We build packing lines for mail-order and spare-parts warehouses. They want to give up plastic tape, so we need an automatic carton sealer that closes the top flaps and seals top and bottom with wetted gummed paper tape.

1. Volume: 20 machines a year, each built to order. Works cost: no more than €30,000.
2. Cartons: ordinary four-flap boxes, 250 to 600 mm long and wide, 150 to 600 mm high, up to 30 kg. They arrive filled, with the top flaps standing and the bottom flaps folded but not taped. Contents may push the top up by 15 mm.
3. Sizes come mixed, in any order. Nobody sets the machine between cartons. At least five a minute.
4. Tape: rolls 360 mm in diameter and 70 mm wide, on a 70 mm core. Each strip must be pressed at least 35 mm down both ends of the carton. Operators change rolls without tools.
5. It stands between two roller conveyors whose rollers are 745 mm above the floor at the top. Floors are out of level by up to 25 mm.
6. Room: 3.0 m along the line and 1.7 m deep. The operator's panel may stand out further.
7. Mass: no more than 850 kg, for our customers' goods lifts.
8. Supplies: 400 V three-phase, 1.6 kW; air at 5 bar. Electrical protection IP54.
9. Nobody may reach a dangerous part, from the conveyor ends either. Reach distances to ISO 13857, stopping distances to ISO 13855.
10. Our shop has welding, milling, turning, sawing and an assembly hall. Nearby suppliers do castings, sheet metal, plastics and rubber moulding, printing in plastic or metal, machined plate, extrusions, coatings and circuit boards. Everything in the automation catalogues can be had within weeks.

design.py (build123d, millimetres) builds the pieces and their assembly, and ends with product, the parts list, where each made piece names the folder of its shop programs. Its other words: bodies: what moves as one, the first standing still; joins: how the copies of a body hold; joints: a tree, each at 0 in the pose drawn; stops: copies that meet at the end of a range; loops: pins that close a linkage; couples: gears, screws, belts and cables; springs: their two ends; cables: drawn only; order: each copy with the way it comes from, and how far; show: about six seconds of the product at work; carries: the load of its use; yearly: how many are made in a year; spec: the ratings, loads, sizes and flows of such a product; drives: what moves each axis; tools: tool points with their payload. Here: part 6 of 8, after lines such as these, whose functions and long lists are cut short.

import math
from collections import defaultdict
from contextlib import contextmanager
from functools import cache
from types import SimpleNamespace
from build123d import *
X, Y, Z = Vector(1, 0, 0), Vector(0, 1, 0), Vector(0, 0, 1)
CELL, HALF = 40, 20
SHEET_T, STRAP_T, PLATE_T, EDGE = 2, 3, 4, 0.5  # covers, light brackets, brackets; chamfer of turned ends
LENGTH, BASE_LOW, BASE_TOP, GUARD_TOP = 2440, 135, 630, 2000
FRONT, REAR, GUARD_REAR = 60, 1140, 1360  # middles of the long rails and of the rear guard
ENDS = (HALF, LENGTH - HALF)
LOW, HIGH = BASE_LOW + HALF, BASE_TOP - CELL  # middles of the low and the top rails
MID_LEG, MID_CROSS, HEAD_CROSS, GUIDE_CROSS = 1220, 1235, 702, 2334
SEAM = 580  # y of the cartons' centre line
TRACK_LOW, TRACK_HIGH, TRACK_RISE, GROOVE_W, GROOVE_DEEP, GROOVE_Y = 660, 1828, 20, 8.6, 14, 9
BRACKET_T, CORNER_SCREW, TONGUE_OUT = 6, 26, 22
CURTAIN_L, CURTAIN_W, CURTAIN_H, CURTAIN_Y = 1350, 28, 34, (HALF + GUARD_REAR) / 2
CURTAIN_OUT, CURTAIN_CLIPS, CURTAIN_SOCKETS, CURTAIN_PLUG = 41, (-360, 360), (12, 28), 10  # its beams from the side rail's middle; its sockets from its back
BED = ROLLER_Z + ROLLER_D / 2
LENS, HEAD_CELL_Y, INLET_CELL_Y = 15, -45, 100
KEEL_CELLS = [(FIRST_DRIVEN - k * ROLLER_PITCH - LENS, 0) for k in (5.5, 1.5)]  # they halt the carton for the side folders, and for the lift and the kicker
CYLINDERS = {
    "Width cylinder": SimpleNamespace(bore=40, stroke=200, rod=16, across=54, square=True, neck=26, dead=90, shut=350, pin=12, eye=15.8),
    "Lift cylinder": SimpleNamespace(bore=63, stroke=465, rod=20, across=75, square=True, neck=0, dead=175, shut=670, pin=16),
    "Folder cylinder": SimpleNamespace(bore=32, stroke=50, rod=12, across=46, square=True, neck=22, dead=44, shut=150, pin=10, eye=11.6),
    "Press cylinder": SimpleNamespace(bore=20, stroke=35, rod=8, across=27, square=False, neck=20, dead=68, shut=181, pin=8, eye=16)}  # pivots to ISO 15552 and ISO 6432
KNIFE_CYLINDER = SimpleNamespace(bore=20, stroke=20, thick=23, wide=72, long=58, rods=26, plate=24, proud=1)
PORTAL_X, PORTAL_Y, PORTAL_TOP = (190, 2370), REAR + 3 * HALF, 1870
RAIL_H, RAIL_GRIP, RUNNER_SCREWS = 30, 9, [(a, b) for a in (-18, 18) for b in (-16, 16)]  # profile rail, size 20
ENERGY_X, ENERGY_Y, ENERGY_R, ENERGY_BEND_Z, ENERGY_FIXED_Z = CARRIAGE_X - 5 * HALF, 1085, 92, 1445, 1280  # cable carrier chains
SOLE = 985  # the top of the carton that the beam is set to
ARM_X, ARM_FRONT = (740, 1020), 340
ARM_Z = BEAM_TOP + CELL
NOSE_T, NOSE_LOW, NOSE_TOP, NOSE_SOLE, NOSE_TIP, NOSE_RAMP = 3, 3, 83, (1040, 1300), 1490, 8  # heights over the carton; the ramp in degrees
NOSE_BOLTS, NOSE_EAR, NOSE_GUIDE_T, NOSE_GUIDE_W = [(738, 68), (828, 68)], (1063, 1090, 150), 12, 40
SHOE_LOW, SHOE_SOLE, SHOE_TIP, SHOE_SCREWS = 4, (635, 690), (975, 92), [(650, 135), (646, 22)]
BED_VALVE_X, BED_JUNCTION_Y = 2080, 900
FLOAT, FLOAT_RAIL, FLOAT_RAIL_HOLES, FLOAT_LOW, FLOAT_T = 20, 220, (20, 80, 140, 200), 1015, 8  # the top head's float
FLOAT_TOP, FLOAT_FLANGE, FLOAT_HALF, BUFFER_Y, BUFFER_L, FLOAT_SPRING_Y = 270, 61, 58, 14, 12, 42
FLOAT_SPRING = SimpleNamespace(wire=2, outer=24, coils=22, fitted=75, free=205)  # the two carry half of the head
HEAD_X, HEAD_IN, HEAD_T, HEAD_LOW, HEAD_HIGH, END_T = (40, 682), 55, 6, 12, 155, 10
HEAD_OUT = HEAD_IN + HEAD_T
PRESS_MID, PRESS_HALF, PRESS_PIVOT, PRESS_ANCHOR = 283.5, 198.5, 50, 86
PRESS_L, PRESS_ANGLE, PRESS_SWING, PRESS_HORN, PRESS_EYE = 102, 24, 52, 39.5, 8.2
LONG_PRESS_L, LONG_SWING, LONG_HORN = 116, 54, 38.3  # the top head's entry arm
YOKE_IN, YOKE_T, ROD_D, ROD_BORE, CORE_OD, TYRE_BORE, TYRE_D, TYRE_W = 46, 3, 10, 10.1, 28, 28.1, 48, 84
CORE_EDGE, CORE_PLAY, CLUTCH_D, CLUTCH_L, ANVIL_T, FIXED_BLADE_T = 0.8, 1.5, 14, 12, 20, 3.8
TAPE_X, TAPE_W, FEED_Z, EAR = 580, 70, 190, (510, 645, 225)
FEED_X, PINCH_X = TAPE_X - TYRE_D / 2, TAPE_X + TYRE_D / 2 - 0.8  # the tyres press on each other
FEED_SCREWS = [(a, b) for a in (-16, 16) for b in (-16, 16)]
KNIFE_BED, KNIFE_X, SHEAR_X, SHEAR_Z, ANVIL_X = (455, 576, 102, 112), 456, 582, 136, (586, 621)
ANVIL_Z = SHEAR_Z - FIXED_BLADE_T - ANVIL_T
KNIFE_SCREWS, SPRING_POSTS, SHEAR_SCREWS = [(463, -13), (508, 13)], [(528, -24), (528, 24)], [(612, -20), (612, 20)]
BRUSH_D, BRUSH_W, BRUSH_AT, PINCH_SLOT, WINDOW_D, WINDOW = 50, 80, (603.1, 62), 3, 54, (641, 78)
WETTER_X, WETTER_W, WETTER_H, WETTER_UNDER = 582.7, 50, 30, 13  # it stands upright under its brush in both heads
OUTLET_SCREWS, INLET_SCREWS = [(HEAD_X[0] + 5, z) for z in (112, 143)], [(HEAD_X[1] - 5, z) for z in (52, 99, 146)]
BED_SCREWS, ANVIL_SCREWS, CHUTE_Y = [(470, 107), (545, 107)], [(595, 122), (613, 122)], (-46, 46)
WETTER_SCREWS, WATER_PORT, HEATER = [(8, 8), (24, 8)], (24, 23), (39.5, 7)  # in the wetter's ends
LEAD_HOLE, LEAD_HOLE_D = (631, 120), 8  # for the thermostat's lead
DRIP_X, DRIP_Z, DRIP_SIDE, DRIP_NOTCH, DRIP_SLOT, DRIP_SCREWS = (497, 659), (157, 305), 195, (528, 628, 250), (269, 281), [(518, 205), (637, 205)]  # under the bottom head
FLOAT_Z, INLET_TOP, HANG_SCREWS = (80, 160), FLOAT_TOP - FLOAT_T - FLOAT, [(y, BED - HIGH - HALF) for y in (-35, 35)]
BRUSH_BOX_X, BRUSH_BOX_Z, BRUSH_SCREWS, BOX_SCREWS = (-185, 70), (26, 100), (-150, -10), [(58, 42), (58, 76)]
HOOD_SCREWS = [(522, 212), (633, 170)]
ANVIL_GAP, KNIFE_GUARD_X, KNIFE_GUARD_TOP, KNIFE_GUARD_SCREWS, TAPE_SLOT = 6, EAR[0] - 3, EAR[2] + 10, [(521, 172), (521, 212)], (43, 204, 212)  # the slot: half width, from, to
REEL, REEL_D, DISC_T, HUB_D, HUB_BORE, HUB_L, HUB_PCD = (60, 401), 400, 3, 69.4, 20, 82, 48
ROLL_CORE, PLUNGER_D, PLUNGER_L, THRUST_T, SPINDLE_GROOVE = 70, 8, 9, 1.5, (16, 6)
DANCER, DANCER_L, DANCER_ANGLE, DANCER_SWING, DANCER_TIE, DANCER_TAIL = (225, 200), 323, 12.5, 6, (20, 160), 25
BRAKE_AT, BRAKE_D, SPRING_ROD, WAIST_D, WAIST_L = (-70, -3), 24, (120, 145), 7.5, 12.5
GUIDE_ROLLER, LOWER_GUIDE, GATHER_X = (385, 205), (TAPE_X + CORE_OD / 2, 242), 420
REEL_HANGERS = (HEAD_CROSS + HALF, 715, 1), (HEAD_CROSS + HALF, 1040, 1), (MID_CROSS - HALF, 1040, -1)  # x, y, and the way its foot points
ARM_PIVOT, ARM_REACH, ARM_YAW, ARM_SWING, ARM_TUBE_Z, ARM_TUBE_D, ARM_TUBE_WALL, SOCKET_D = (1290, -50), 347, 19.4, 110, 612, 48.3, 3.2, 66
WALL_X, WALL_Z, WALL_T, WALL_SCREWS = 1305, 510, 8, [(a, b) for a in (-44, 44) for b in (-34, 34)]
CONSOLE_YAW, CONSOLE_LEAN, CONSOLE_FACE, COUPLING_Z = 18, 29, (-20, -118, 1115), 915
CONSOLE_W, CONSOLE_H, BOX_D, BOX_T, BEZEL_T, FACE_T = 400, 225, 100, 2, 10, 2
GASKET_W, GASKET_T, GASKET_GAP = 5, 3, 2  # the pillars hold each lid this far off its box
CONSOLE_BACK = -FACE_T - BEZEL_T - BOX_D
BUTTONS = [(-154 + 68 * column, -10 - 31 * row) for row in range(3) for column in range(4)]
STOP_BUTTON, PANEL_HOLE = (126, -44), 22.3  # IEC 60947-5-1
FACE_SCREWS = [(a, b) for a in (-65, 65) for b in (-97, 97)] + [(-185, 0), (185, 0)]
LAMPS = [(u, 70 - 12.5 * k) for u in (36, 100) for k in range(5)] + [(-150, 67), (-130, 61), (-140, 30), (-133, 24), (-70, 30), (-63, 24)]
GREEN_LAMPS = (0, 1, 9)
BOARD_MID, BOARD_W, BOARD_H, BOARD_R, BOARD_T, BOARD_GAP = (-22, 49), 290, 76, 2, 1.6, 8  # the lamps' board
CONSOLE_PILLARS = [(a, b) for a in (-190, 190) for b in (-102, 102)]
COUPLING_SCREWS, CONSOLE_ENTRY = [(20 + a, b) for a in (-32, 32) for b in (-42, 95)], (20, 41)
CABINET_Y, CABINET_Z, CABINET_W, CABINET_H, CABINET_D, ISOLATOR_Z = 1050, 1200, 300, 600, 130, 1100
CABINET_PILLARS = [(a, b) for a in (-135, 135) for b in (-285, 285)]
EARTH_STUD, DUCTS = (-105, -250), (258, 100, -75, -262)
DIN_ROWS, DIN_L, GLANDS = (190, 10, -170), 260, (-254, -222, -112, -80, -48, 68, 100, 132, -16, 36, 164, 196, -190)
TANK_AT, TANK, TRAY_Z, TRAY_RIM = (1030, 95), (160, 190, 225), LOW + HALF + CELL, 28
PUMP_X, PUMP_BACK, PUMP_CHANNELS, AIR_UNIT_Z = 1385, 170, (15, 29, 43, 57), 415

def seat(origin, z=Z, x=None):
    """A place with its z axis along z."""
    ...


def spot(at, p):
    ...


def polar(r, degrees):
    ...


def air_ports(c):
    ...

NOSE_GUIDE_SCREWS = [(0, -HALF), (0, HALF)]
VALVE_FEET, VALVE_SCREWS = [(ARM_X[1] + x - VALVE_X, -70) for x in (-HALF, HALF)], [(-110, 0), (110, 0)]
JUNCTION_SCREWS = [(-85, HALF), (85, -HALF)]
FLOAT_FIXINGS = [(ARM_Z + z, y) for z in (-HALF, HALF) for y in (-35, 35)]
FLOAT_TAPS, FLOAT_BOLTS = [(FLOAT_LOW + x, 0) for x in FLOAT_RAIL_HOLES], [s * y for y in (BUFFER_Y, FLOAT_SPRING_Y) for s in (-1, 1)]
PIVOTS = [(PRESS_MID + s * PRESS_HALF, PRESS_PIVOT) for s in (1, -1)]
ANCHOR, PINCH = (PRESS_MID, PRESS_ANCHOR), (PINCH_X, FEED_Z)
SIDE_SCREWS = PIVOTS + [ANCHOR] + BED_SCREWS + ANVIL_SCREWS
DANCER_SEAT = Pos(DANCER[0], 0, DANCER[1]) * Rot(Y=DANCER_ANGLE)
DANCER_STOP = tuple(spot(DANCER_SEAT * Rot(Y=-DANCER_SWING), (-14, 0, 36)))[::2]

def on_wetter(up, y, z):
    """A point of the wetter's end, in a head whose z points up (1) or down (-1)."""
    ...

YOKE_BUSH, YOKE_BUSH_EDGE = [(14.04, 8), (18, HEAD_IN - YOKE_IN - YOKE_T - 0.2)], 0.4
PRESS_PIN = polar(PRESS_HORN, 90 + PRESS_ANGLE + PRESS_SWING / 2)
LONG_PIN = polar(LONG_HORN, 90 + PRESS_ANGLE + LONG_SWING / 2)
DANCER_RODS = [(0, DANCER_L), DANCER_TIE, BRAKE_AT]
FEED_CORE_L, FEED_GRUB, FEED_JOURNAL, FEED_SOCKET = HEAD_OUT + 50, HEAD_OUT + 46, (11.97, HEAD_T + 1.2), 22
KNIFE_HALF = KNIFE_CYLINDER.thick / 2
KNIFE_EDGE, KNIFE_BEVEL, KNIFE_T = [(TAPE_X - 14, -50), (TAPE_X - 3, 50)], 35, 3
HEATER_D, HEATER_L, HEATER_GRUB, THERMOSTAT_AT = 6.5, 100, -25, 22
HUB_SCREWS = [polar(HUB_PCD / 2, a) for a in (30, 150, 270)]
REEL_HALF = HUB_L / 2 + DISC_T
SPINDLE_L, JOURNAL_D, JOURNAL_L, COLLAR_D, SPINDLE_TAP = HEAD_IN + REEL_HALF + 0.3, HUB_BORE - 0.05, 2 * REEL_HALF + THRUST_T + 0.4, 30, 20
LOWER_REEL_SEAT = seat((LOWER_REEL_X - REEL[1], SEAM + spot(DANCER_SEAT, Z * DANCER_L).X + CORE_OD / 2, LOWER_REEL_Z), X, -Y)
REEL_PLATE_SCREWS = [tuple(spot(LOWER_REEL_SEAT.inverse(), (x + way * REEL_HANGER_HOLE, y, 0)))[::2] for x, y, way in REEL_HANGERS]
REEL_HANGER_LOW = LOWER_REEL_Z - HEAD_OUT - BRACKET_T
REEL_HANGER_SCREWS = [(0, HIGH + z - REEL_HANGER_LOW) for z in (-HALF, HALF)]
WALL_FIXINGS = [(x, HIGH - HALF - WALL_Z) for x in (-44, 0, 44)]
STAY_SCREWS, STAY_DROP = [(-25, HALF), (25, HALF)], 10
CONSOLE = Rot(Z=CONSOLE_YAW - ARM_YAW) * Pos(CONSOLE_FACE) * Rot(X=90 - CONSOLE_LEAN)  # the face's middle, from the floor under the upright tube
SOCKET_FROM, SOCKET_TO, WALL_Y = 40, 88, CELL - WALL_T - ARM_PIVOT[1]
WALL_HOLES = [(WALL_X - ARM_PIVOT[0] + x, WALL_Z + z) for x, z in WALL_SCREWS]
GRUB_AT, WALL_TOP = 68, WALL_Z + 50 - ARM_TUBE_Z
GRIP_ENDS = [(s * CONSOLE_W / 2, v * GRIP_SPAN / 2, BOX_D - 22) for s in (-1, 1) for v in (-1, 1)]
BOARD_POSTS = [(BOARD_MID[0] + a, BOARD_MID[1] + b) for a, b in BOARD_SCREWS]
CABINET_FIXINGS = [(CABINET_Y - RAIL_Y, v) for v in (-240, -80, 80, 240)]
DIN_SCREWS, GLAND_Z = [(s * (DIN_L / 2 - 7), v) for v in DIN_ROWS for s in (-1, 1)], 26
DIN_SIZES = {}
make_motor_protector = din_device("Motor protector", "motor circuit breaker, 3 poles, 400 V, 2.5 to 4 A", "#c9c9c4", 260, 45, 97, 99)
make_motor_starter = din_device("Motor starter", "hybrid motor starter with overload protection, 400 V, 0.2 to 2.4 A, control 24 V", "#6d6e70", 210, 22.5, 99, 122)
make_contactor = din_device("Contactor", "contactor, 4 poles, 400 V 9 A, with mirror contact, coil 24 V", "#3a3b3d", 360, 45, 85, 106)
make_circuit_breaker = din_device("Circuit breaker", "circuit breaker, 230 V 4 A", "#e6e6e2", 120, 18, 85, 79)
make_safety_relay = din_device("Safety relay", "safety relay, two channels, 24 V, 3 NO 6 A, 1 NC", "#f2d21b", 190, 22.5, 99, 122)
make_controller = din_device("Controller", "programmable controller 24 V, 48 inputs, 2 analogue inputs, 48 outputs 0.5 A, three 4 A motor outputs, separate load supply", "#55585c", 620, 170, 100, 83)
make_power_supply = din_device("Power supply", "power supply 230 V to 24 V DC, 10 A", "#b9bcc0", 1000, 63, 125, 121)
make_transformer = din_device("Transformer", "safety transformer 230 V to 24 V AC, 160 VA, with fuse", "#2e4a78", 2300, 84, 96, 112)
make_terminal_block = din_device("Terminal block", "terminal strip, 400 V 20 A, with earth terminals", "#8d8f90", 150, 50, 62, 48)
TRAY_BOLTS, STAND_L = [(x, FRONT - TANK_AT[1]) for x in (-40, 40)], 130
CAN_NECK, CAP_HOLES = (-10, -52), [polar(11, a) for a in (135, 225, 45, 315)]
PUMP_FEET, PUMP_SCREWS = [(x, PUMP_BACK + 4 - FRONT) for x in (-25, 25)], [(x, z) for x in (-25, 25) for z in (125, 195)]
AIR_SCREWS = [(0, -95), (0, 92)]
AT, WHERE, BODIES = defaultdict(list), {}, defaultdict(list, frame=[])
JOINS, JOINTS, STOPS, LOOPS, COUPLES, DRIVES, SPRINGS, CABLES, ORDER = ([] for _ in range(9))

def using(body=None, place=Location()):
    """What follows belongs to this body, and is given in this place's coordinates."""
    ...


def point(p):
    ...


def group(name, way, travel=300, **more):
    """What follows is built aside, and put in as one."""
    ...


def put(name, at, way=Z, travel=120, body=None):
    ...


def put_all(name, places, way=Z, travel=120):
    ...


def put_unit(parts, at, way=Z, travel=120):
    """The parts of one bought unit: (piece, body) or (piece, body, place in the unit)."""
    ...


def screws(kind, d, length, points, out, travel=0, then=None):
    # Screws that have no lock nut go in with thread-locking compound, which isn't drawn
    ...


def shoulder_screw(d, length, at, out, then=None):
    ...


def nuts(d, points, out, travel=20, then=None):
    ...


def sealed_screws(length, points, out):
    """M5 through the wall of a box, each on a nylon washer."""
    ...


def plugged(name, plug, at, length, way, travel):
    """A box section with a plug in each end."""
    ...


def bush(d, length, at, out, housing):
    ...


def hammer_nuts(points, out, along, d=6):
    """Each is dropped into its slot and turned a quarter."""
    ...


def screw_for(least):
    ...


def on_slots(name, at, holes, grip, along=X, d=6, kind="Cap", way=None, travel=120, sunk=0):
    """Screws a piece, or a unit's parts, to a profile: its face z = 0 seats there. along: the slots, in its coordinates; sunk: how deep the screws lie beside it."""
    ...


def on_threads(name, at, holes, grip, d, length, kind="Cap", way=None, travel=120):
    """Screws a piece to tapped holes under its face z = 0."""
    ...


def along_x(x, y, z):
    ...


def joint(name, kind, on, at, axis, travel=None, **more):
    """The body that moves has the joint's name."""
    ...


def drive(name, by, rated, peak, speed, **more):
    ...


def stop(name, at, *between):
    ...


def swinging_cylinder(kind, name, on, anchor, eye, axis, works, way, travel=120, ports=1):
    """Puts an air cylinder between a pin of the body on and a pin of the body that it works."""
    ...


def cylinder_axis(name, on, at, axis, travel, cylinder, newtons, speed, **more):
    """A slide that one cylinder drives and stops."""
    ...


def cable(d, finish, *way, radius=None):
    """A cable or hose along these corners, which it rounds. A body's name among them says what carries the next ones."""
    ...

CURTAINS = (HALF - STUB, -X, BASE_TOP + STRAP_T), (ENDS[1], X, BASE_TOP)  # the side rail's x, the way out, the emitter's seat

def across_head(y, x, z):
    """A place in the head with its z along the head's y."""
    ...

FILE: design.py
def side_screws(points, s, length=16):
    screws("Button", 5, length, [(x, s * HEAD_OUT, z) for x, z in points], Y * s)


def roller(core, x, z, length, body, tyre=True):
    with using(body), group(body, -Y, 130):
        label = put(core, across_head(-length / 2, x, z))
        sleeve_on = tyre and put("Tyre", across_head(-TYRE_W / 2, x, z), Y, 110)
        if tyre:
            JOINS.append([sleeve_on, label, "glue"])
        if tyre and core == "Wide core":
            JOINS.append([put("Roller clutch", across_head(-length / 2, x, z), -Y, 20), label, "press"])
    return sleeve_on


def yoke_bush(cheek, s):
    JOINS.append([put("Yoke bush", seat((0, s * (YOKE_IN + YOKE_T - YOKE_BUSH[0][1]), 0), Y * s), Y * s, 20), cheek, "press"])


def yoke_screws(rods):
    for s in (-1, 1):
        screws("Button", 5, 12, [(x, s * (YOKE_IN + YOKE_T), z) for x, z in rods], Y * s)


def build_press_arm(name, body, anchor, long):
    piece, length, pin = ("Long press arm", LONG_PRESS_L, LONG_PIN) if long else ("Press arm", PRESS_L, PRESS_PIN)
    with using(name):
        arm = put(piece, Location())
        for s in (-1, 1):
            yoke_bush(arm, s)
        with group(name + " axle", X, 60):
            put("Yoke rod", across_head(-YOKE_IN, 0, -length))
            roller("Roller core", 0, -length, 2 * YOKE_IN - CORE_PLAY, name + " roller")
        with group(name + " pin", Z, 40):
            put("Eye rod", across_head(-YOKE_IN, *pin))
            cylinder = swinging_cylinder("Press cylinder", name, body, anchor, (pin[0], PRESS_EYE, pin[1]), Y, name, Y, 60)
        yoke_screws([pin, (0, -length)])
    joint(name + " roller", "hinge", name, (0, 0, -length), Y)
    drive(name, cylinder, 4.7, 6, 300)


def build_dancer(name):
    """Gives its brake sleeve, and its cheeks by their side."""
    cheeks = {}

    def cheek(s):
        with group(f"{name} cheek {s + 2}", Y * s, 30):
            cheeks[s] = put("Dancer cheek", seat((0, s * (YOKE_IN + YOKE_T / 2) + YOKE_T / 2, 0), -Y))
            yoke_bush(cheeks[s], s)
    with using(name):
        cheek(1)
        put("Dancer pin", across_head(-YOKE_IN, 0, -DANCER_TAIL), -Y, 20)
        rods = put_all("Yoke rod", [across_head(-YOKE_IN, *p) for p in DANCER_RODS], -Y, 20)
        JOINS.append([brake := put("Brake sleeve", across_head(0.5 - YOKE_IN, *BRAKE_AT), -Y, 100), rods[-1], "glue"])
        roller("Roller core", 0, DANCER_L, 2 * YOKE_IN - CORE_PLAY, name + " roller", False)
        cheek(-1)
        yoke_screws(DANCER_RODS + [(0, -DANCER_TAIL)])
    joint(name + " roller", "hinge", name, (0, 0, DANCER_L), Y)
    return brake, cheeks


def build_reel(name, body):
    """The reel and its sprung brake arm, on a plate whose face is y = HEAD_IN."""
    with using(place=seat((REEL[0], 0, REEL[1]), Y, X)):
        put("Reel spindle", Pos(Z=HEAD_IN - SPINDLE_L), -Z, 30)
        screws("Cap", 8, 20, [(0, 0, HEAD_OUT)], Z)
        put("Thrust washer", Pos(Z=REEL_HALF + 0.05), -Z, 110)
        with using(name + " reel"):
            with group(name + " hub", -Z, 110):
                hub = put("Reel hub", Pos(Z=-HUB_L / 2))
                JOINS.extend([put("Ball plunger", seat(out * ROLL_CORE / 2, out), out, 15), hub, "press"] for out in (-X, X))
                disc = on_threads("Reel disc", Pos(Z=HUB_L / 2), HUB_SCREWS, DISC_T, 5, 16, "Button")
                screws("Set", 5, 16, [(*p, -REEL_HALF) for p in HUB_SCREWS], -Z)  # they drive the outer disc, which lifts off
            screws("Set", 5, 25, [(0, SPINDLE_GROOVE[0] / 2 + 25.5, 0)], Y)
            put("Tape roll", Pos(Z=HUB_L / 2 - TAPE_W if name == "bottom" else -TAPE_W / 2), -Z, 110)
            put("Reel disc", Pos(Z=-REEL_HALF), -Z, 20)
        put("Reel knob", seat((0, 0, HEAD_IN - SPINDLE_L), -Z), -Z, 30)
        joint(name + " reel", "hinge", body, (0, 0, 0), Z)
    put("Tie rod", across_head(-HEAD_IN, *DANCER), -Y, 20)
    put("Spring rod", across_head(-HEAD_IN, *SPRING_ROD), -Y, 20)
    side_screws([DANCER, SPRING_ROD], 1)
    limit = shoulder_screw(6, 6, (DANCER_STOP[0], HEAD_IN, DANCER_STOP[1]), -Y)
    dancer = name + " dancer"
    with using(place=DANCER_SEAT), group(dancer, -Y, 130):
        brake, cheeks = build_dancer(dancer)
        joint(dancer, "hinge", body, (0, 0, 0), -Y, (0, DANCER_SWING))
    stop(dancer, 0, brake, disc)
    stop(dancer, DANCER_SWING, cheeks[1], limit)
    tail, anchor = spot(DANCER_SEAT, (0, 0, -DANCER_TAIL)), Vector(SPRING_ROD[0], 0, SPRING_ROD[1])
    line = (anchor - tail).normalized()
    spring = put("Dancer spring", seat(tail + line * WAIST_D / 2, line, Y), -Z, 25)
    SPRINGS.append({"copy": spring, "from": [dancer, point(tail + line * WAIST_D / 2)], "to": [body, point(anchor - line * WAIST_D / 2)]})


def wetter_seat(up):
    x, z = on_wetter(up, 0, 0)
    return seat((x, 0, z), Z * up, Y * -up)


def build_head(name, body, plates):
    """Feeds, cuts, wets and presses on the tape. It is built up on its rear plate."""
    top = name == "top"
    guide, up = (GUIDE_ROLLER, 1) if top else (LOWER_GUIDE, -1)
    swung = 0 if top else PRESS_SWING  # the lower rollers wait under the bed
    rear = put(plates[1], seat((0, HEAD_OUT, 0), -Y))
    feed = name + " feed"
    with using(place=seat((FEED_X, HEAD_OUT, FEED_Z), -Y, -X)):
        motor = put_unit([("Feed motor", None), ("Feed shaft", feed)], Location(), -Z, 50)
        screws("Cap", 4, 12, [(*p, HEAD_T) for p in FEED_SCREWS], Z)
    with using(feed), group(feed, -Y, 40):
        core = put("Feed core", seat((FEED_X, -HEAD_OUT, FEED_Z), Y, -X))
        JOINS.append([feed_tyre := put("Tyre", across_head(-TYRE_W / 2, FEED_X, FEED_Z), -Y, 110), core, "glue"])
    with using(feed):
        screws("Set", 5, 8, [(FEED_X - 12, FEED_GRUB - HEAD_OUT, FEED_Z)], -X)
    joint(feed, "hinge", body, (FEED_X, 0, FEED_Z), Y)
    drive(feed, motor, 1.5, 3, 960)
    put_all("Tie rod", [across_head(-HEAD_IN, *p) for p in PIVOTS + [guide]], -Y, 20)
    put("Anchor rod", across_head(-HEAD_IN, *ANCHOR), -Y, 20)
    put("Pinch rod", across_head(-HEAD_IN, *PINCH), -Y, 20)
    pinch_tyre = roller("Wide core", PINCH_X, FEED_Z, 2 * HEAD_IN - CORE_PLAY, name + " pinch")
    joint(name + " pinch", "hinge", body, (PINCH_X, 0, FEED_Z), Y)
    COUPLES.append({"follows": name + " pinch", "drive": feed, "between": [pinch_tyre, feed_tyre], "friction": True})

    # Two press arms, each with a cylinder on the one anchor pin
    put("Anchor sleeve", across_head(2 * PRESS_EYE, PRESS_MID, PRESS_ANCHOR), -Y, 130)
    for arm, half_turn in ((name + " entry arm", 0), (name + " exit arm", 180)):
        with using(place=Pos(PRESS_MID, 0) * Rot(Z=half_turn) * Pos(PRESS_HALF, 0, PRESS_PIVOT) * Rot(Y=PRESS_ANGLE + swung)), group(arm, Y if half_turn else -Y, 130):
            long = top and not half_turn
            build_press_arm(arm, body, spot(Rot(Y=-PRESS_ANGLE - swung), (-PRESS_HALF, PRESS_EYE, PRESS_ANCHOR - PRESS_PIVOT)), long)
            joint(arm, "hinge", body, (0, 0, 0), Y, (-swung, (LONG_SWING if long else PRESS_SWING) - swung))
    put("Anchor sleeve", across_head(-HEAD_IN + 0.1, PRESS_MID, PRESS_ANCHOR), -Y, 60)

    # The guillotine: two springs hold the moving blade on the fixed one
    knife, bed_top = name + " knife", KNIFE_BED[3]
    with group(knife, -Y, 130):
        put("Knife bed", Pos(Z=KNIFE_BED[2]) * Rot(Z=-90))
        cylinder = put_unit([("Knife cylinder", None), ("Knife slide", knife)], seat((KNIFE_X, 0, bed_top + KNIFE_HALF), X, Z))
        screws("Button", 5, 16, [(*p, KNIFE_BED[2]) for p in KNIFE_SCREWS], -Z)
        put("Chute", Location(), X, 20)
        screws("Button", 5, 12, [(KNIFE_BED[1] + 2, y, sum(KNIFE_BED[2:]) / 2) for y in CHUTE_Y], X)
        with using(knife):
            put("Moving blade", Pos(Z=SHEAR_Z))
            for x, y in SPRING_POSTS:
                put("Knife spring", Pos(x, y, SHEAR_Z + KNIFE_T))
                shoulder_screw(6, 16, (x, y, SHEAR_Z), Z)
    with group(name + " anvil", X, 120):
        put("Anvil", Pos(Z=ANVIL_Z) * Rot(Z=-90))
        put("Fixed blade", Pos(Z=ANVIL_Z + ANVIL_T))
        if top:
            put("Anvil cover", Pos(Z=SHEAR_Z))
        screws("Button", 5, 16, [(*p, SHEAR_Z + SHEET_T * top) for p in SHEAR_SCREWS], Z)
        put("Tape guide", Location(), -Z, 20)
        screws("Button", 5, 8, [(*p, ANVIL_Z - SHEET_T) for p in SHEAR_SCREWS], -Z)
    JOINS.append([put("Grommet", seat((LEAD_HOLE[0], HEAD_OUT, LEAD_HOLE[1]), -Y), -Y, 15), rear, "press"])
    cylinder_axis(knife, body, (KNIFE_X, 0, bed_top + KNIFE_HALF), X, (0, KNIFE_CYLINDER.stroke), cylinder, 155, 300)

    # The tape turns a brush that dips into warm water
    with using(place=wetter_seat(up)), group(name + " wetter", Y, 130):
        put("Wetter", Location())
        put("Thermostat", seat((THERMOSTAT_AT, WETTER_W, HEATER[1]), Y), Y, 10)
    with group(name + " brush", [(X + Z * up) * 14, X * 120]):
        put("Tie rod", across_head(-HEAD_IN, *BRUSH_AT))
        put("Wetting brush", across_head(0.5 - HEAD_IN, *BRUSH_AT), -Y, 120, name + " brush")
    joint(name + " brush", "hinge", body, (BRUSH_AT[0], 0, BRUSH_AT[1]), Y)
    roller("Wide core", *guide, 2 * HEAD_IN - CORE_PLAY, name + " guide roller", False)
    joint(name + " guide roller", "hinge", body, (guide[0], 0, guide[1]), Y)
    if top:
        put("Outlet plate", seat((HEAD_X[0], 0, 0), X, Y), -Y, 20)
        build_reel(name, body)
    more = OUTLET_SCREWS * top + [guide] + [on_wetter(up, *p) for p in WETTER_SCREWS]
    side_screws(SIDE_SCREWS + more, 1)
    with group(name + " front plate", -Y, 30):
        bush(12, HEAD_T + 1, (FEED_X, -HEAD_IN, FEED_Z), Y, put(plates[0], seat((0, -HEAD_IN, 0), -Y)))
    side_screws(SIDE_SCREWS + more + [DANCER, SPRING_ROD] * top, -1)
    for s in (-1, 1):  # they free the brush for washing, and open the nip for threading
        put_all("Thumb screw", [seat((x, s * HEAD_OUT, z), Y * s) for x, z in (BRUSH_AT, PINCH)], Y * s, 25)
    with using(place=wetter_seat(up)):
        put("Heater", seat((up * (HEATER_L - HEAD_IN), *HEATER), X * -up), X * -up, HEATER_L + 10)
        screws("Set", 4, 6, [(HEATER_GRUB, HEATER[0] + HEATER_D / 2 + 5.98, HEATER[1])], Y)
        for s in (-1, 1):
            put("Hose barb", seat((s * HEAD_IN, *WATER_PORT), X * s), X * s, 20)
    if top:
        put("Knife guard", Location(), Z, 130)
        screws("Button", 5, 8, [(x, HEAD_OUT + SHEET_T, z) for x, z in KNIFE_GUARD_SCREWS], Y)
        put("Feed hood", Location(), -Y, 20)
        screws("Button", 5, 8, [(x, -HEAD_OUT - 2, z) for x, z in HOOD_SCREWS], -Y)
        with group("brush box", -X, 60):
            put("Brush box", Location())
            put("Long brush", Pos(Z=BRUSH_BOX_Z[1] - 2), -Z, 100)
            screws("Button", 6, 12, [(x, 0, BRUSH_BOX_Z[1]) for x in BRUSH_SCREWS], Z)
        for s in (-1, 1):
            screws("Button", 5, 8, [(x, s * (HEAD_OUT + 2), z) for x, z in BOX_SCREWS], Y * s)


def reel_hanger(x, y, way):
    with using(place=seat((x, y, REEL_HANGER_LOW), Z, Y * -way)):
        hammer_nuts([(u, 0, z) for u, z in REEL_HANGER_SCREWS], Y, X)
        put("Reel hanger", Location(), -Z, 90)
        screws("Cap", 6, 16, [(u, BRACKET_T, z) for u, z in REEL_HANGER_SCREWS], Y)


def build_lower_reel():
    """It lies flat on an upright spindle; its tape makes a quarter turn on its way to the head."""
    for place in REEL_HANGERS[::2]:
        reel_hanger(*place)
    with using(place=LOWER_REEL_SEAT), group("lower reel", [-Y * 5, -X * 600]):
        put("Reel plate", seat((0, HEAD_OUT, 0), -Y))
        build_reel("bottom", "frame")
        put("Wide washer", seat((DANCER[0], -HEAD_IN, DANCER[1]), -Y), -Y, 10)
        screws("Button", 5, 12, [(DANCER[0], -HEAD_IN - 1.2, DANCER[1])], -Y)
    reel_hanger(*REEL_HANGERS[1])
    with using(place=LOWER_REEL_SEAT):
        screws("Cap", 6, 12, [(x, HEAD_OUT + BRACKET_T, z) for x, z in REEL_PLATE_SCREWS], Y)


def build_bottom_head():
    with using(place=BOTTOM_HEAD):
        for name, x, face, out in (("Outlet plate", HEAD_X[0], HEAD_X[0], X), ("Inlet plate", HEAD_X[1] - END_T, HEAD_X[1], -X)):
            hammer_nuts([(face, *p) for p in HANG_SCREWS], out, Y)
            put(name, seat((x, 0, 0), X, Y), out, 30)
            screws("Button", 6, 20, [Vector(face, *p) + out * END_T for p in HANG_SCREWS], out)
        with group("bottom head", -Z, 300):
            build_head("bottom", "frame", ["Bottom head plate"] * 2)
        for s in (-1, 1):
            side_screws(OUTLET_SCREWS + INLET_SCREWS, s)
        put("Drip tray", seat((sum(DRIP_X) / 2, 0, DRIP_Z[1]), -Z), Z, 120)
        for s in (-1, 1):
            screws("Button", 5, 8, [(x, s * (HEAD_OUT + SHEET_T), z) for x, z in DRIP_SCREWS], Y * s)
    build_lower_reel()
    on_slots("Junction box", seat((MID_CROSS + HALF, BED_JUNCTION_Y, HIGH), X, Y), JUNCTION_SCREWS, 4, way=Z, sunk=110)

    # The cells look up between the rollers, within the narrowest carton
    on_slots("Photocell", Pos(HEAD_CROSS, SEAM + HEAD_CELL_Y, BASE_TOP), [(0, 0)], 3, Y, kind="Button", travel=30)
    for s in (-1, 1):
        on_slots("Photocell", seat((GUIDE_CROSS, SEAM + s * (INLET_CELL_Y + LENS), BASE_TOP), Z, Y * -s), [(0, 0)], 3, X, kind="Button", travel=30)
    for x, _ in KEEL_CELLS:
        on_threads("Photocell", Pos(x, SEAM, HIGH - CELL), [(0, 0)], 3, 6, 12, "Button", travel=30)


def hang_top_head():
    """Two buffers are its lower stop, and two springs take half its weight. Gives a buffer."""
    x, flange = HEAD_X[1] - END_T / 2, FLOAT_TOP
    for y in FLOAT_BOLTS:
        sprung = abs(y) == FLOAT_SPRING_Y
        top = flange + (FLOAT_SPRING.fitted if sprung else BUFFER_L)
        post = put("Spring sleeve" if sprung else "Long spacer", Pos(x, y, INLET_TOP))
        if sprung:
            SPRINGS.append({"copy": put("Float spring", Pos(x, y, flange)), "from": ["lift", point((x, y, flange))], "to": ["head float", point((x, y, top))]})
        else:
            JOINS.append([buffer := put("Float buffer", Pos(x, y, flange), Z, 30), post, "press"])
        put("Penny washer", Pos(x, y, top), Z, 15)
        screws("Cap", 6, screw_for(top - INLET_TOP + 14), [(x, y, top + 2)], Z)
    return buffer


def build_nose():
    """The two shoes carry the nose between them."""
    with group("nose and shoes", -Z, 160):
        put("Flap shoe", seat((0, HEAD_OUT + BRACKET_T, 0), -Y))
        put_all("Nose sleeve", [across_head(NOSE_T / 2, *p) for p in NOSE_BOLTS], -Y, 20)
        put("Nose", seat((0, NOSE_T / 2, 0), -Y), -Y, 20)
        put_all("Nose sleeve", [across_head(-HEAD_OUT, *p) for p in NOSE_BOLTS], -Y, 20)
        put("Flap shoe", seat((0, -HEAD_OUT, 0), -Y), -Y, 20)
        screws("Cap", 6, 140, [(x, -HEAD_OUT - BRACKET_T, z) for x, z in NOSE_BOLTS], -Y)
        nuts(6, [(x, HEAD_OUT + BRACKET_T, z) for x, z in NOSE_BOLTS], Y)
    for s in (-1, 1):
        for points, length in ((INLET_SCREWS, 20), (SHOE_SCREWS, 12)):
            screws("Button", 5, length, [(x, s * (HEAD_OUT + BRACKET_T), z) for x, z in points], Y * s)


def build_top_head():
    """With its nose and shoes it floats on a short rail, so that an overfilled carton lifts it."""
    face = seat((ARM_X[0] - HALF, SEAM, 0), -X, Z)
    with using("lift", face):
        limits = on_slots("Float plate", Location(), FLOAT_FIXINGS, FLOAT_T, Y, travel=30)
        on_threads("Float rail", Pos(FLOAT_LOW, 0, FLOAT_T), [(x, 0) for x in FLOAT_RAIL_HOLES], RAIL_GRIP, 5, 16, travel=60)
        for z in FLOAT_Z[::-1]:
            put("Runner", Pos(SOLE + z, 0, FLOAT_T), -X, SOLE + z + 45 - FLOAT_LOW, "head float")
    with using("head float", TOP_HEAD):
        inlet = put("Inlet plate", seat((HEAD_X[1] - END_T, 0, 0), X, Y), -X, 30)
        screws("Cap", 5, 16, [(HEAD_X[1] - END_T, b, z + a) for z in FLOAT_Z for a, b in RUNNER_SCREWS], -X)
        buffer = hang_top_head()
        with group("top head", -X, 100):
            build_head("top", "head float", ["Top front plate", "Top rear plate"])
        build_nose()
        joint("head float", "slide", "lift", (HEAD_X[1] + 20, 0, FLOAT_Z[0]), Z, (0, FLOAT))
    with using("lift"):
        for s in (-1, 1):
            at = seat((ARM_X[1] + CELL, SEAM + s * (NOSE_GUIDE_W + NOSE_T + 1) / 2, ARM_Z), X, Y)
            on_slots("Nose guide", at, NOSE_GUIDE_SCREWS, NOSE_GUIDE_T, travel=40)
    stop("head float", 0, buffer, limits)
    stop("head float", FLOAT, inlet, limits)


def build_console():
    on_slots("Wall stay", seat((MID_LEG + HALF, CELL, WALL_Z - STAY_DROP), X, -Z), STAY_SCREWS, PLATE_T, kind="Button", travel=30, sunk=90)
    with using(place=seat((WALL_X, CELL, WALL_Z), -Y)):
        on_slots("Wall plate", Location(), WALL_FIXINGS, 8, kind="Button", travel=30)
    arm = Pos(*ARM_PIVOT, ARM_TUBE_Z) * Rot(Z=180 + ARM_YAW)
    swivel = put_unit([("Wall joint", None, Pos(*ARM_PIVOT)), ("Wall elbow", "console", arm)], Location(), -Y, 100)
    screws("Cap", 8, 20, [(ARM_PIVOT[0] + x, ARM_PIVOT[1] + WALL_Y - 12, z) for x, z in WALL_HOLES], -Y)
    joint("console", "hinge", "frame", (*ARM_PIVOT, WALL_Z), Z, (0, ARM_SWING))
    for end in (0, ARM_SWING):
        stop("console", end, *swivel[::-1])

    def grubs(*places):
        for s in (-1, 1):
            screws("Set", 6, 12, [(x, s * SOCKET_D / 2, z) for x, z in places], Y * s)
    with using("console", arm):
        put("Arm tube", seat((SOCKET_FROM, 0, 0), X, -Z), X, 60)
        grubs((GRUB_AT, 0))
        with using(place=Pos(ARM_REACH, 0) * Rot(Z=180)):
            put("Arm elbow", Location(), -X, 60)
            put("Upright tube", Pos(Z=SOCKET_FROM), Z, 60)
            grubs((GRUB_AT, 0), (0, GRUB_AT))
    with using("console", CONSOLE_FOOT):
        put("Coupling", Location(), Z, 60)
        grubs((0, COUPLING_Z + HALF))
        with using(place=CONSOLE):
            with using(place=Pos(Z=CONSOLE_BACK)), group("console box", Z, 40):
                put("Console box", Location())
                put_all("Box pillar", [Pos(*p, BOX_T) for p in CONSOLE_PILLARS])
                sealed_screws(12, [(*p, 0) for p in CONSOLE_PILLARS], -Z)
                for s, ends in ((-1, GRIP_ENDS[:2]), (1, GRIP_ENDS[2:])):
                    put("Grip", seat((s * CONSOLE_W / 2, 0, ends[0][2]), Z, X * s), X * s, 20)
                    screws("Button", 6, 12, [Vector(p) - X * s * BOX_T for p in ends], X * -s)
            screws("Button", 6, 12, [(*p, CONSOLE_BACK + BOX_T) for p in COUPLING_SCREWS], Z)
            with using(place=Pos(Z=-FACE_T - BEZEL_T)):
                with group("bezel", Z, 40):
                    JOINS.append([put("Bezel", Location()), put("Console gasket", Pos(Z=-GASKET_T), -Z, 10), "glue"])
                sealed_screws(20, [(*p, BEZEL_T) for p in CONSOLE_PILLARS], Z)
            with group("console face", Z, 80):  # it, and the M6 screws in both boxes' walls, are bedded in sealant, which isn't drawn
                face = put("Console face", Pos(Z=-FACE_T))
                JOINS.extend([post, face, "press"] for post in put_all("Standoff", [seat((*p, 0), -Z) for p in BOARD_POSTS], Z, 15))
                for k, p in enumerate(LAMPS):
                    JOINS.append([put(("Green" if k in GREEN_LAMPS else "Red") + " light pipe", Pos(*p, 1.5 - FACE_T - BOARD_GAP), Z, 15), face, "press"])
                JOINS.append([put("Stop disc", Pos(*STOP_BUTTON), Z, 10), face, "glue"])
                put("Stop button", Pos(*STOP_BUTTON, 1), Z, 60)
                for body, p, cap in zip(put_all("Button body", [Pos(*p) for p in BUTTONS], Z, 60), BUTTONS, BUTTON_CAPS):
                    JOINS.append([put(cap, Pos(*p, 3), Z, 15), body, "press"])
                put_all("Button nut", [seat((*p, -FACE_T), -Z) for p in BUTTONS + [STOP_BUTTON]], -Z, 55)
                put("Lamp board", Pos(*BOARD_MID, -FACE_T - BOARD_GAP - BOARD_T), -Z, 20)
                screws("Button", 3, 6, [(*p, -FACE_T - BOARD_GAP - BOARD_T) for p in BOARD_POSTS], -Z)
            screws("Button", 3, 8, [(*p, 0) for p in FACE_SCREWS], Z)


def earth_lug():
    put("Lock washer", Location(), Z, 20)
    put("Earth lug", Pos(Z=0.7), Z, 20)


def earth_stud(outside):
    with using(place=outside):
        put("Earth stud", seat((0, 0, 0), -Z), -Z, 25)
        with using(place=Pos(Z=BOX_T)):
            earth_lug()
            nuts(6, [(0, 0, 1.5)], Z)

def build_cabinet():
    with using(place=FRAME_EARTH):
        hammer_nuts([(0, 0, 0)], Z, Y)
        earth_lug()
        screws("Cap", 6, 10, [(0, 0, 1.5)], Z)
    with using(place=CABINET):
        hammer_nuts([(*p, -BRACKET_T) for p in CABINET_FIXINGS], Z, Y)
        put_all("Strut spacer", [Pos(*p, -BRACKET_T) for p in CABINET_FIXINGS], Z, 20)
        with group("cabinet", Z, 40):
            put("Cabinet", Location())
            put_all("Cabinet pillar", [Pos(*p, BOX_T) for p in CABINET_PILLARS], Z, 150)
            sealed_screws(12, [(*p, 0) for p in CABINET_PILLARS], -Z)
            for name, places in (("Cable gland", GLANDS[:-1]), ("Earth gland", GLANDS[-1:])):
                put_all(name, [seat((-CABINET_W / 2, v, GLAND_Z), -X) for v in places], -X, 15)
                put_all(name + " nut", [seat((BOX_T - CABINET_W / 2, v, GLAND_Z), X) for v in places], X, 15)
            for v, devices in zip(DIN_ROWS, SWITCHGEAR):
                with group(f"rail at {v}", Z, CABINET_D + 10):
                    rail, u = put("Din rail", Pos(0, v, BOX_T)), -sum(DIN_SIZES[name][0] + 1 for name in devices) / 2
                    for name in devices:
                        JOINS.append([put(name, Pos(u + DIN_SIZES[name][0] / 2, v, BOX_T), X, DIN_L), rail, "clamp"])
                        u += DIN_SIZES[name][0] + 1
            sealed_screws(10, [(*p, 0) for p in DIN_SCREWS], -Z)
            nuts(5, [(*p, BOX_T + 1) for p in DIN_SCREWS], Z)
            earth_stud(Pos(EARTH_STUD))
        screws("Button", 6, 16, [(*p, BOX_T) for p in CABINET_FIXINGS], Z)
        with group("cabinet lid", Z, 60):
            lid = put("Cabinet lid", Pos(Z=CABINET_D))
            JOINS.append([put("Cabinet gasket", Pos(Z=CABINET_D - GASKET_T), -Z, 10), lid, "glue"])
            earth_stud(seat((*EARTH_STUD, CABINET_D + BOX_T), -Z, -X))
        sealed_screws(12, [(*p, CABINET_D + BOX_T) for p in CABINET_PILLARS], Z)


def build_services():
    on_slots("Valve island", seat((BED_VALVE_X, REAR, HIGH - CELL), -Z, -X), VALVE_SCREWS, 6, d=5, travel=40)
    bolts = [Vector(TANK_AT[0] + x, FRONT, LOW + HALF) for x, _ in TRAY_BOLTS]
    hammer_nuts(bolts, Z, X)
    plugged("Tray stand", "Stand plug", along_x(TANK_AT[0] - STAND_L / 2, FRONT, TRAY_Z - HALF), STAND_L, Z, 30)
    put_all("Long spacer", [Pos(p) for p in bolts], Z, 50)
    tray = put("Can tray", Pos(*TANK_AT, TRAY_Z), Z, 30)
    screws("Button", 6, 50, [(p.X, p.Y, TRAY_Z + 2) for p in bolts], Z)
    with using(place=Pos(*TANK_AT, TRAY_Z + 2)), group("water can", [Z * 35, -Y * 250]):
        can = put("Water can", Location())
        JOINS.extend([[can, tray, "rests"], [put("Can cap", Pos(*CAN_NECK, TANK[2] - 25), Z, 25), can, "press"]])
    with using(place=PUMP_SEAT):
        on_slots("Pump bracket", Location(), PUMP_FEET, 4, travel=30)
        with group("pump", Y, 100):
            put("Pump drive", Pos(Y=4))
            put("Pump head", Pos(Y=4), -Z, 15)
        screws("Cap", 5, 12, [(x, 0, z) for x, z in PUMP_SCREWS], -Y)
    with using(place=AIR_SEAT):
        on_slots("Air unit", Location(), AIR_SCREWS, 4, Y, kind="Button", travel=40)
        put("Air knob", seat((0, 30, 38), Y), Y, 12)
        put("Gauge", seat((24, 0, 38), X), X, 15)
        put("Air inlet", Pos(0, -30, 62), Z, 15)


FOLDERS = (-1, "front folder"), (1, "rear side folder")
TOP_HEAD, BOTTOM_HEAD = Pos(0, SEAM, SOLE), Pos(0, SEAM, BED) * Rot(X=180)
KEEL = seat((0, SEAM, HIGH - CELL), -Z)
CONSOLE_FOOT = Pos(Vector(ARM_PIVOT) + Vector(polar(ARM_REACH, 180 + ARM_YAW))) * Rot(Z=ARM_YAW)
FRAME_EARTH = seat((PORTAL_X[0] - HALF, PORTAL_Y - HALF, 800), -X, -Y)
CABINET = seat((PORTAL_X[0] - HALF - BRACKET_T, CABINET_Y, CABINET_Z), -X, -Y)
ISOLATOR_SEAT = seat((ENDS[0], GUARD_REAR + HALF, ISOLATOR_Z), Y, -X)
PUMP_SEAT = Pos(PUMP_X, PUMP_BACK + 4, LOW + HALF) * Rot(Z=180)
AIR_SEAT = seat((LENGTH - CELL, FRONT, AIR_UNIT_Z), -X, -Y)
BUTTON_CAPS = [name + " cap" for name in "Green Green Black Red Blue Blue Yellow Yellow Green".split()] + ["Selector knob", "Selector knob", "White cap"]
SWITCHGEAR = (("Motor starter",) * 3 + ("Contactor",) * 2 + ("Motor protector",), ("Circuit breaker", "Controller", "Safety relay"), ("Terminal block", "Power supply", "Transformer"))


# ---------------------------------------------------------------- cables, air and water
CORD, LEAD, EARTH, AIR, WATER = "black rubber", "#6f7072 plastic", "#8fb92c plastic", "#1668d8 plastic", "#d5d8d6 plastic"
CHAIN_BACK, CHAIN_TOP = ENERGY_Y + 2 * ENERGY_R - 2, ENERGY_BEND_Z + ENERGY_R


def over_energy_chain(x):
    """Up the fixed strand and down to the beam."""
    return [(x, CHAIN_BACK, CHAIN_TOP), "lift", (x, ENERGY_Y, CHAIN_TOP)]


def terminal(label, side, along=0, z=GLAND_Z):
    """In the cabinet: a terminal on a device's top (1) or bottom (-1), and the duct that it faces."""
    u, v, _ = spot(CABINET.inverse() * WHERE[label], (along, side * DIN_SIZES[label[:-2]][1] / 2))
    return [(u, v, z), (u, min(DUCTS, key=lambda duct: abs(duct - v)), z)]


def from_cabinet(k, start, z):
    """From a terminal out through gland k, and down behind the base to z."""
    inside = start + [(u, v, GLAND_Z) for u, v in ((-122, start[-1][1]), (-122, GLANDS[k])) if abs(start[-1][1] - GLANDS[k]) > 1]
    behind = spot(CABINET, (-CABINET_W / 2 - 62 - 8 * k, GLANDS[k], GLAND_Z))
    return [spot(CABINET, p) for p in inside] + [behind, (behind.X, behind.Y, z)]


def run_on(way, x, *more):
    """Carries a way on along the back of the base to x."""
    return way + [(x, way[-1][1], way[-1][2]), *more]


WIRING = [(8, ("Terminal block-1", 1, 16), ("Motor protector-1", 1, 0)), (8, ("Motor protector-1", -1, 0), ("Contactor-2", 1, 10)),  # 400 V through both contactors to the starters
          (8, ("Contactor-2", -1, 10), ("Contactor-1", -1, 10)), (8, ("Contactor-1", 1, 10), ("Motor starter-3", 1, 5)),
          (8, ("Motor starter-3", 1, -5), ("Motor starter-2", 1, 5)), (8, ("Motor starter-2", 1, -5), ("Motor starter-1", 1, 0)),
          (6, ("Terminal block-1", 1, 6), ("Circuit breaker-1", 1, 0)), (6, ("Circuit breaker-1", -1, 0), ("Power supply-1", 1, -14)), (6, ("Power supply-1", 1, 14), ("Transformer-1", 1, 0)),  # 230 V
          (6, ("Power supply-1", -1, 0), ("Terminal block-1", -1, 18)), (6, ("Transformer-1", -1, -20), ("Terminal block-1", -1, 8)),  # 24 V DC and AC
          (6, ("Terminal block-1", 1, -4), ("Controller-1", -1, 0)), (5, ("Terminal block-1", 1, -10), ("Safety relay-1", -1, 8)),
          (4, ("Terminal block-1", 1, 22), ("Contactor-2", 1, -6)), (4, ("Contactor-2", -1, -6), ("Contactor-1", -1, -6)), (4, ("Contactor-1", 1, -6), ("Controller-1", 1, 70)),  # 24 V for the feed motors and valves
          (5, ("Safety relay-1", 1, -8), ("Contactor-1", -1, -16)), (5, ("Safety relay-1", 1, -3), ("Contactor-2", -1, -16)),  # coils and mirror contacts
          (4, ("Safety relay-1", 1, 3), ("Controller-1", 1, 55)),  # the relay's signal contact
          *[(4, ("Controller-1", 1, 12 * k - 80), (f"Motor starter-{k}", -1, 7)) for k in (1, 2, 3)]]


def wire_cabinet():
    with using(place=CABINET):
        for k, (d, *ends) in enumerate(WIRING):
            z = 16 + 6 * (k % 4)
            start, end = (terminal(*place, z) for place in ends)
            cable(d, LEAD, *start, *[(125, way[1][1], z) for way in (start, end) if start[1][1] != end[1][1]], *end[::-1], radius=3 * d)
        (u, v, _), _ = terminal("Terminal block-1", -1, -20)
        cable(3, EARTH, (u, v, 10), (u, -212, 10), (EARTH_STUD[0], -216, 5), (EARTH_STUD[0], EARTH_STUD[1] + 21, 5), radius=9)
        cable(3, EARTH, (u, v, 20), (u, -225, 20), (u + 10, -240, 70), (EARTH_STUD[0], -205, CABINET_D - 4), (EARTH_STUD[0], EARTH_STUD[1] + 21, CABINET_D - 4), radius=12)  # to the lid
    lug = spot(FRAME_EARTH, (0, 21, 3))
    cable(3, EARTH, *[spot(CABINET, p) for p in ((u, v, 15), (u, -214, 15), (-120, -206, GLAND_Z), (-126, GLANDS[-1], GLAND_Z), (-195, GLANDS[-1], GLAND_Z))], (138, 1245, 880), lug + Z * 40, lug, radius=12)  # to the frame


def wire_head(name, body, up):
    """Its tubes and leads gather at one conduit on the feed motor's side."""
    def gather(k):
        return [(GATHER_X, 14 + 4 * (k % 4), 178 + 4 * (k // 4)), (GATHER_X, 110, 178 + 4 * (k // 4))]
    c = CYLINDERS["Press cylinder"]
    for k, (arm, s, port) in enumerate((arm, s, port) for arm, s in (("entry", 1), ("exit", -1)) for port in air_ports(c)):
        x, y, z = PRESS_MID + s * port, s * PRESS_EYE, 142 + 4 * (k % 2)
        cable(4, AIR, f"{name} {arm} arm barrel", (x, y, PRESS_ANCHOR + c.across / 2 + 13), body, (x, y, z), *[(GATHER_X - 16, 14 + 4 * k, z)] * (x < GATHER_X - 50), (GATHER_X, 14 + 4 * k, z), *gather(k), radius=13)
    for k, y in ((4, -13), (5, 13)):
        cable(4, AIR, body, (KNIFE_X, y, 123), (GATHER_X, y, 123), *gather(k), radius=13)
    cable(5, CORD, body, (FEED_X, 135, FEED_Z + 20), (FEED_X, 135, 250), (GATHER_X, 125, 250), (GATHER_X, 125, 188), radius=20)
    (x, z), thermostat = on_wetter(up, *HEATER), spot(wetter_seat(up), (THERMOSTAT_AT, WETTER_W + 19, HEATER[1]))
    cable(3, CORD, body, (x, HEAD_IN + 10, z), (x + 4, 79, z), (x + 4, 79, 150), (GATHER_X + 8, 79, 150), (GATHER_X, 110, 174))
    cable(3, CORD, body, thermostat, thermostat + X * 12, (thermostat.X + 12, 15, LEAD_HOLE[1]), (LEAD_HOLE[0], 30, LEAD_HOLE[1]), (LEAD_HOLE[0], 79, LEAD_HOLE[1]), (x + 4, 79, 140), radius=10)


def wire_curtains():
    """Each emitter is fed from its receiver, up the rear post. The receivers' cables come down behind the cabinet; the inlet's lies in the slot of the rear top track."""
    end, back, post, track = CURTAIN_Y + CURTAIN_L / 2 + CURTAIN_PLUG, GUARD_REAR + 55, GUARD_REAR + 12, TRACK_HIGH + HALF
    for k, ((rail, out, low), face) in enumerate(zip(CURTAINS, (0, LENGTH))):
        x, beside, fed = rail + out.X * CURTAIN_OUT, face + out.X * (BRACKET_T + 3), low + CURTAIN_SOCKETS[1]
        upper, lower = (GUARD_TOP + STRAP_T - z for z in CURTAIN_SOCKETS)
        foot, head = ([(x, end, z), (x, back, z)] + [(beside, back, z)] * (k == 0) + [(beside, post, z + rise)] for z, rise in ((fed, 100), (lower, -100)))
        cable(5, LEAD, *foot, *head[::-1], radius=18)
        *inside, gland, _ = from_cabinet(10 + k, terminal("Safety relay-1", 1, 6 - 12 * k), 0)
        drop = gland.X, GUARD_REAR - 110 + 10 * k
        along = [(gland.X + 70, GUARD_REAR, track + 25), (gland.X + 170, GUARD_REAR, track - 6), (LENGTH - 190, GUARD_REAR, track - 6), (LENGTH - 110, GUARD_REAR, track + 25), (LENGTH - 60, back, upper)]
        cable(6, LEAD, *inside, (*drop, gland.Z), (*drop, track + 25), *(along if k else [(CELL + 20, GUARD_REAR, track + 25), (CELL + 20, back, upper)]), (x, back, upper), (x, end, upper), radius=19)
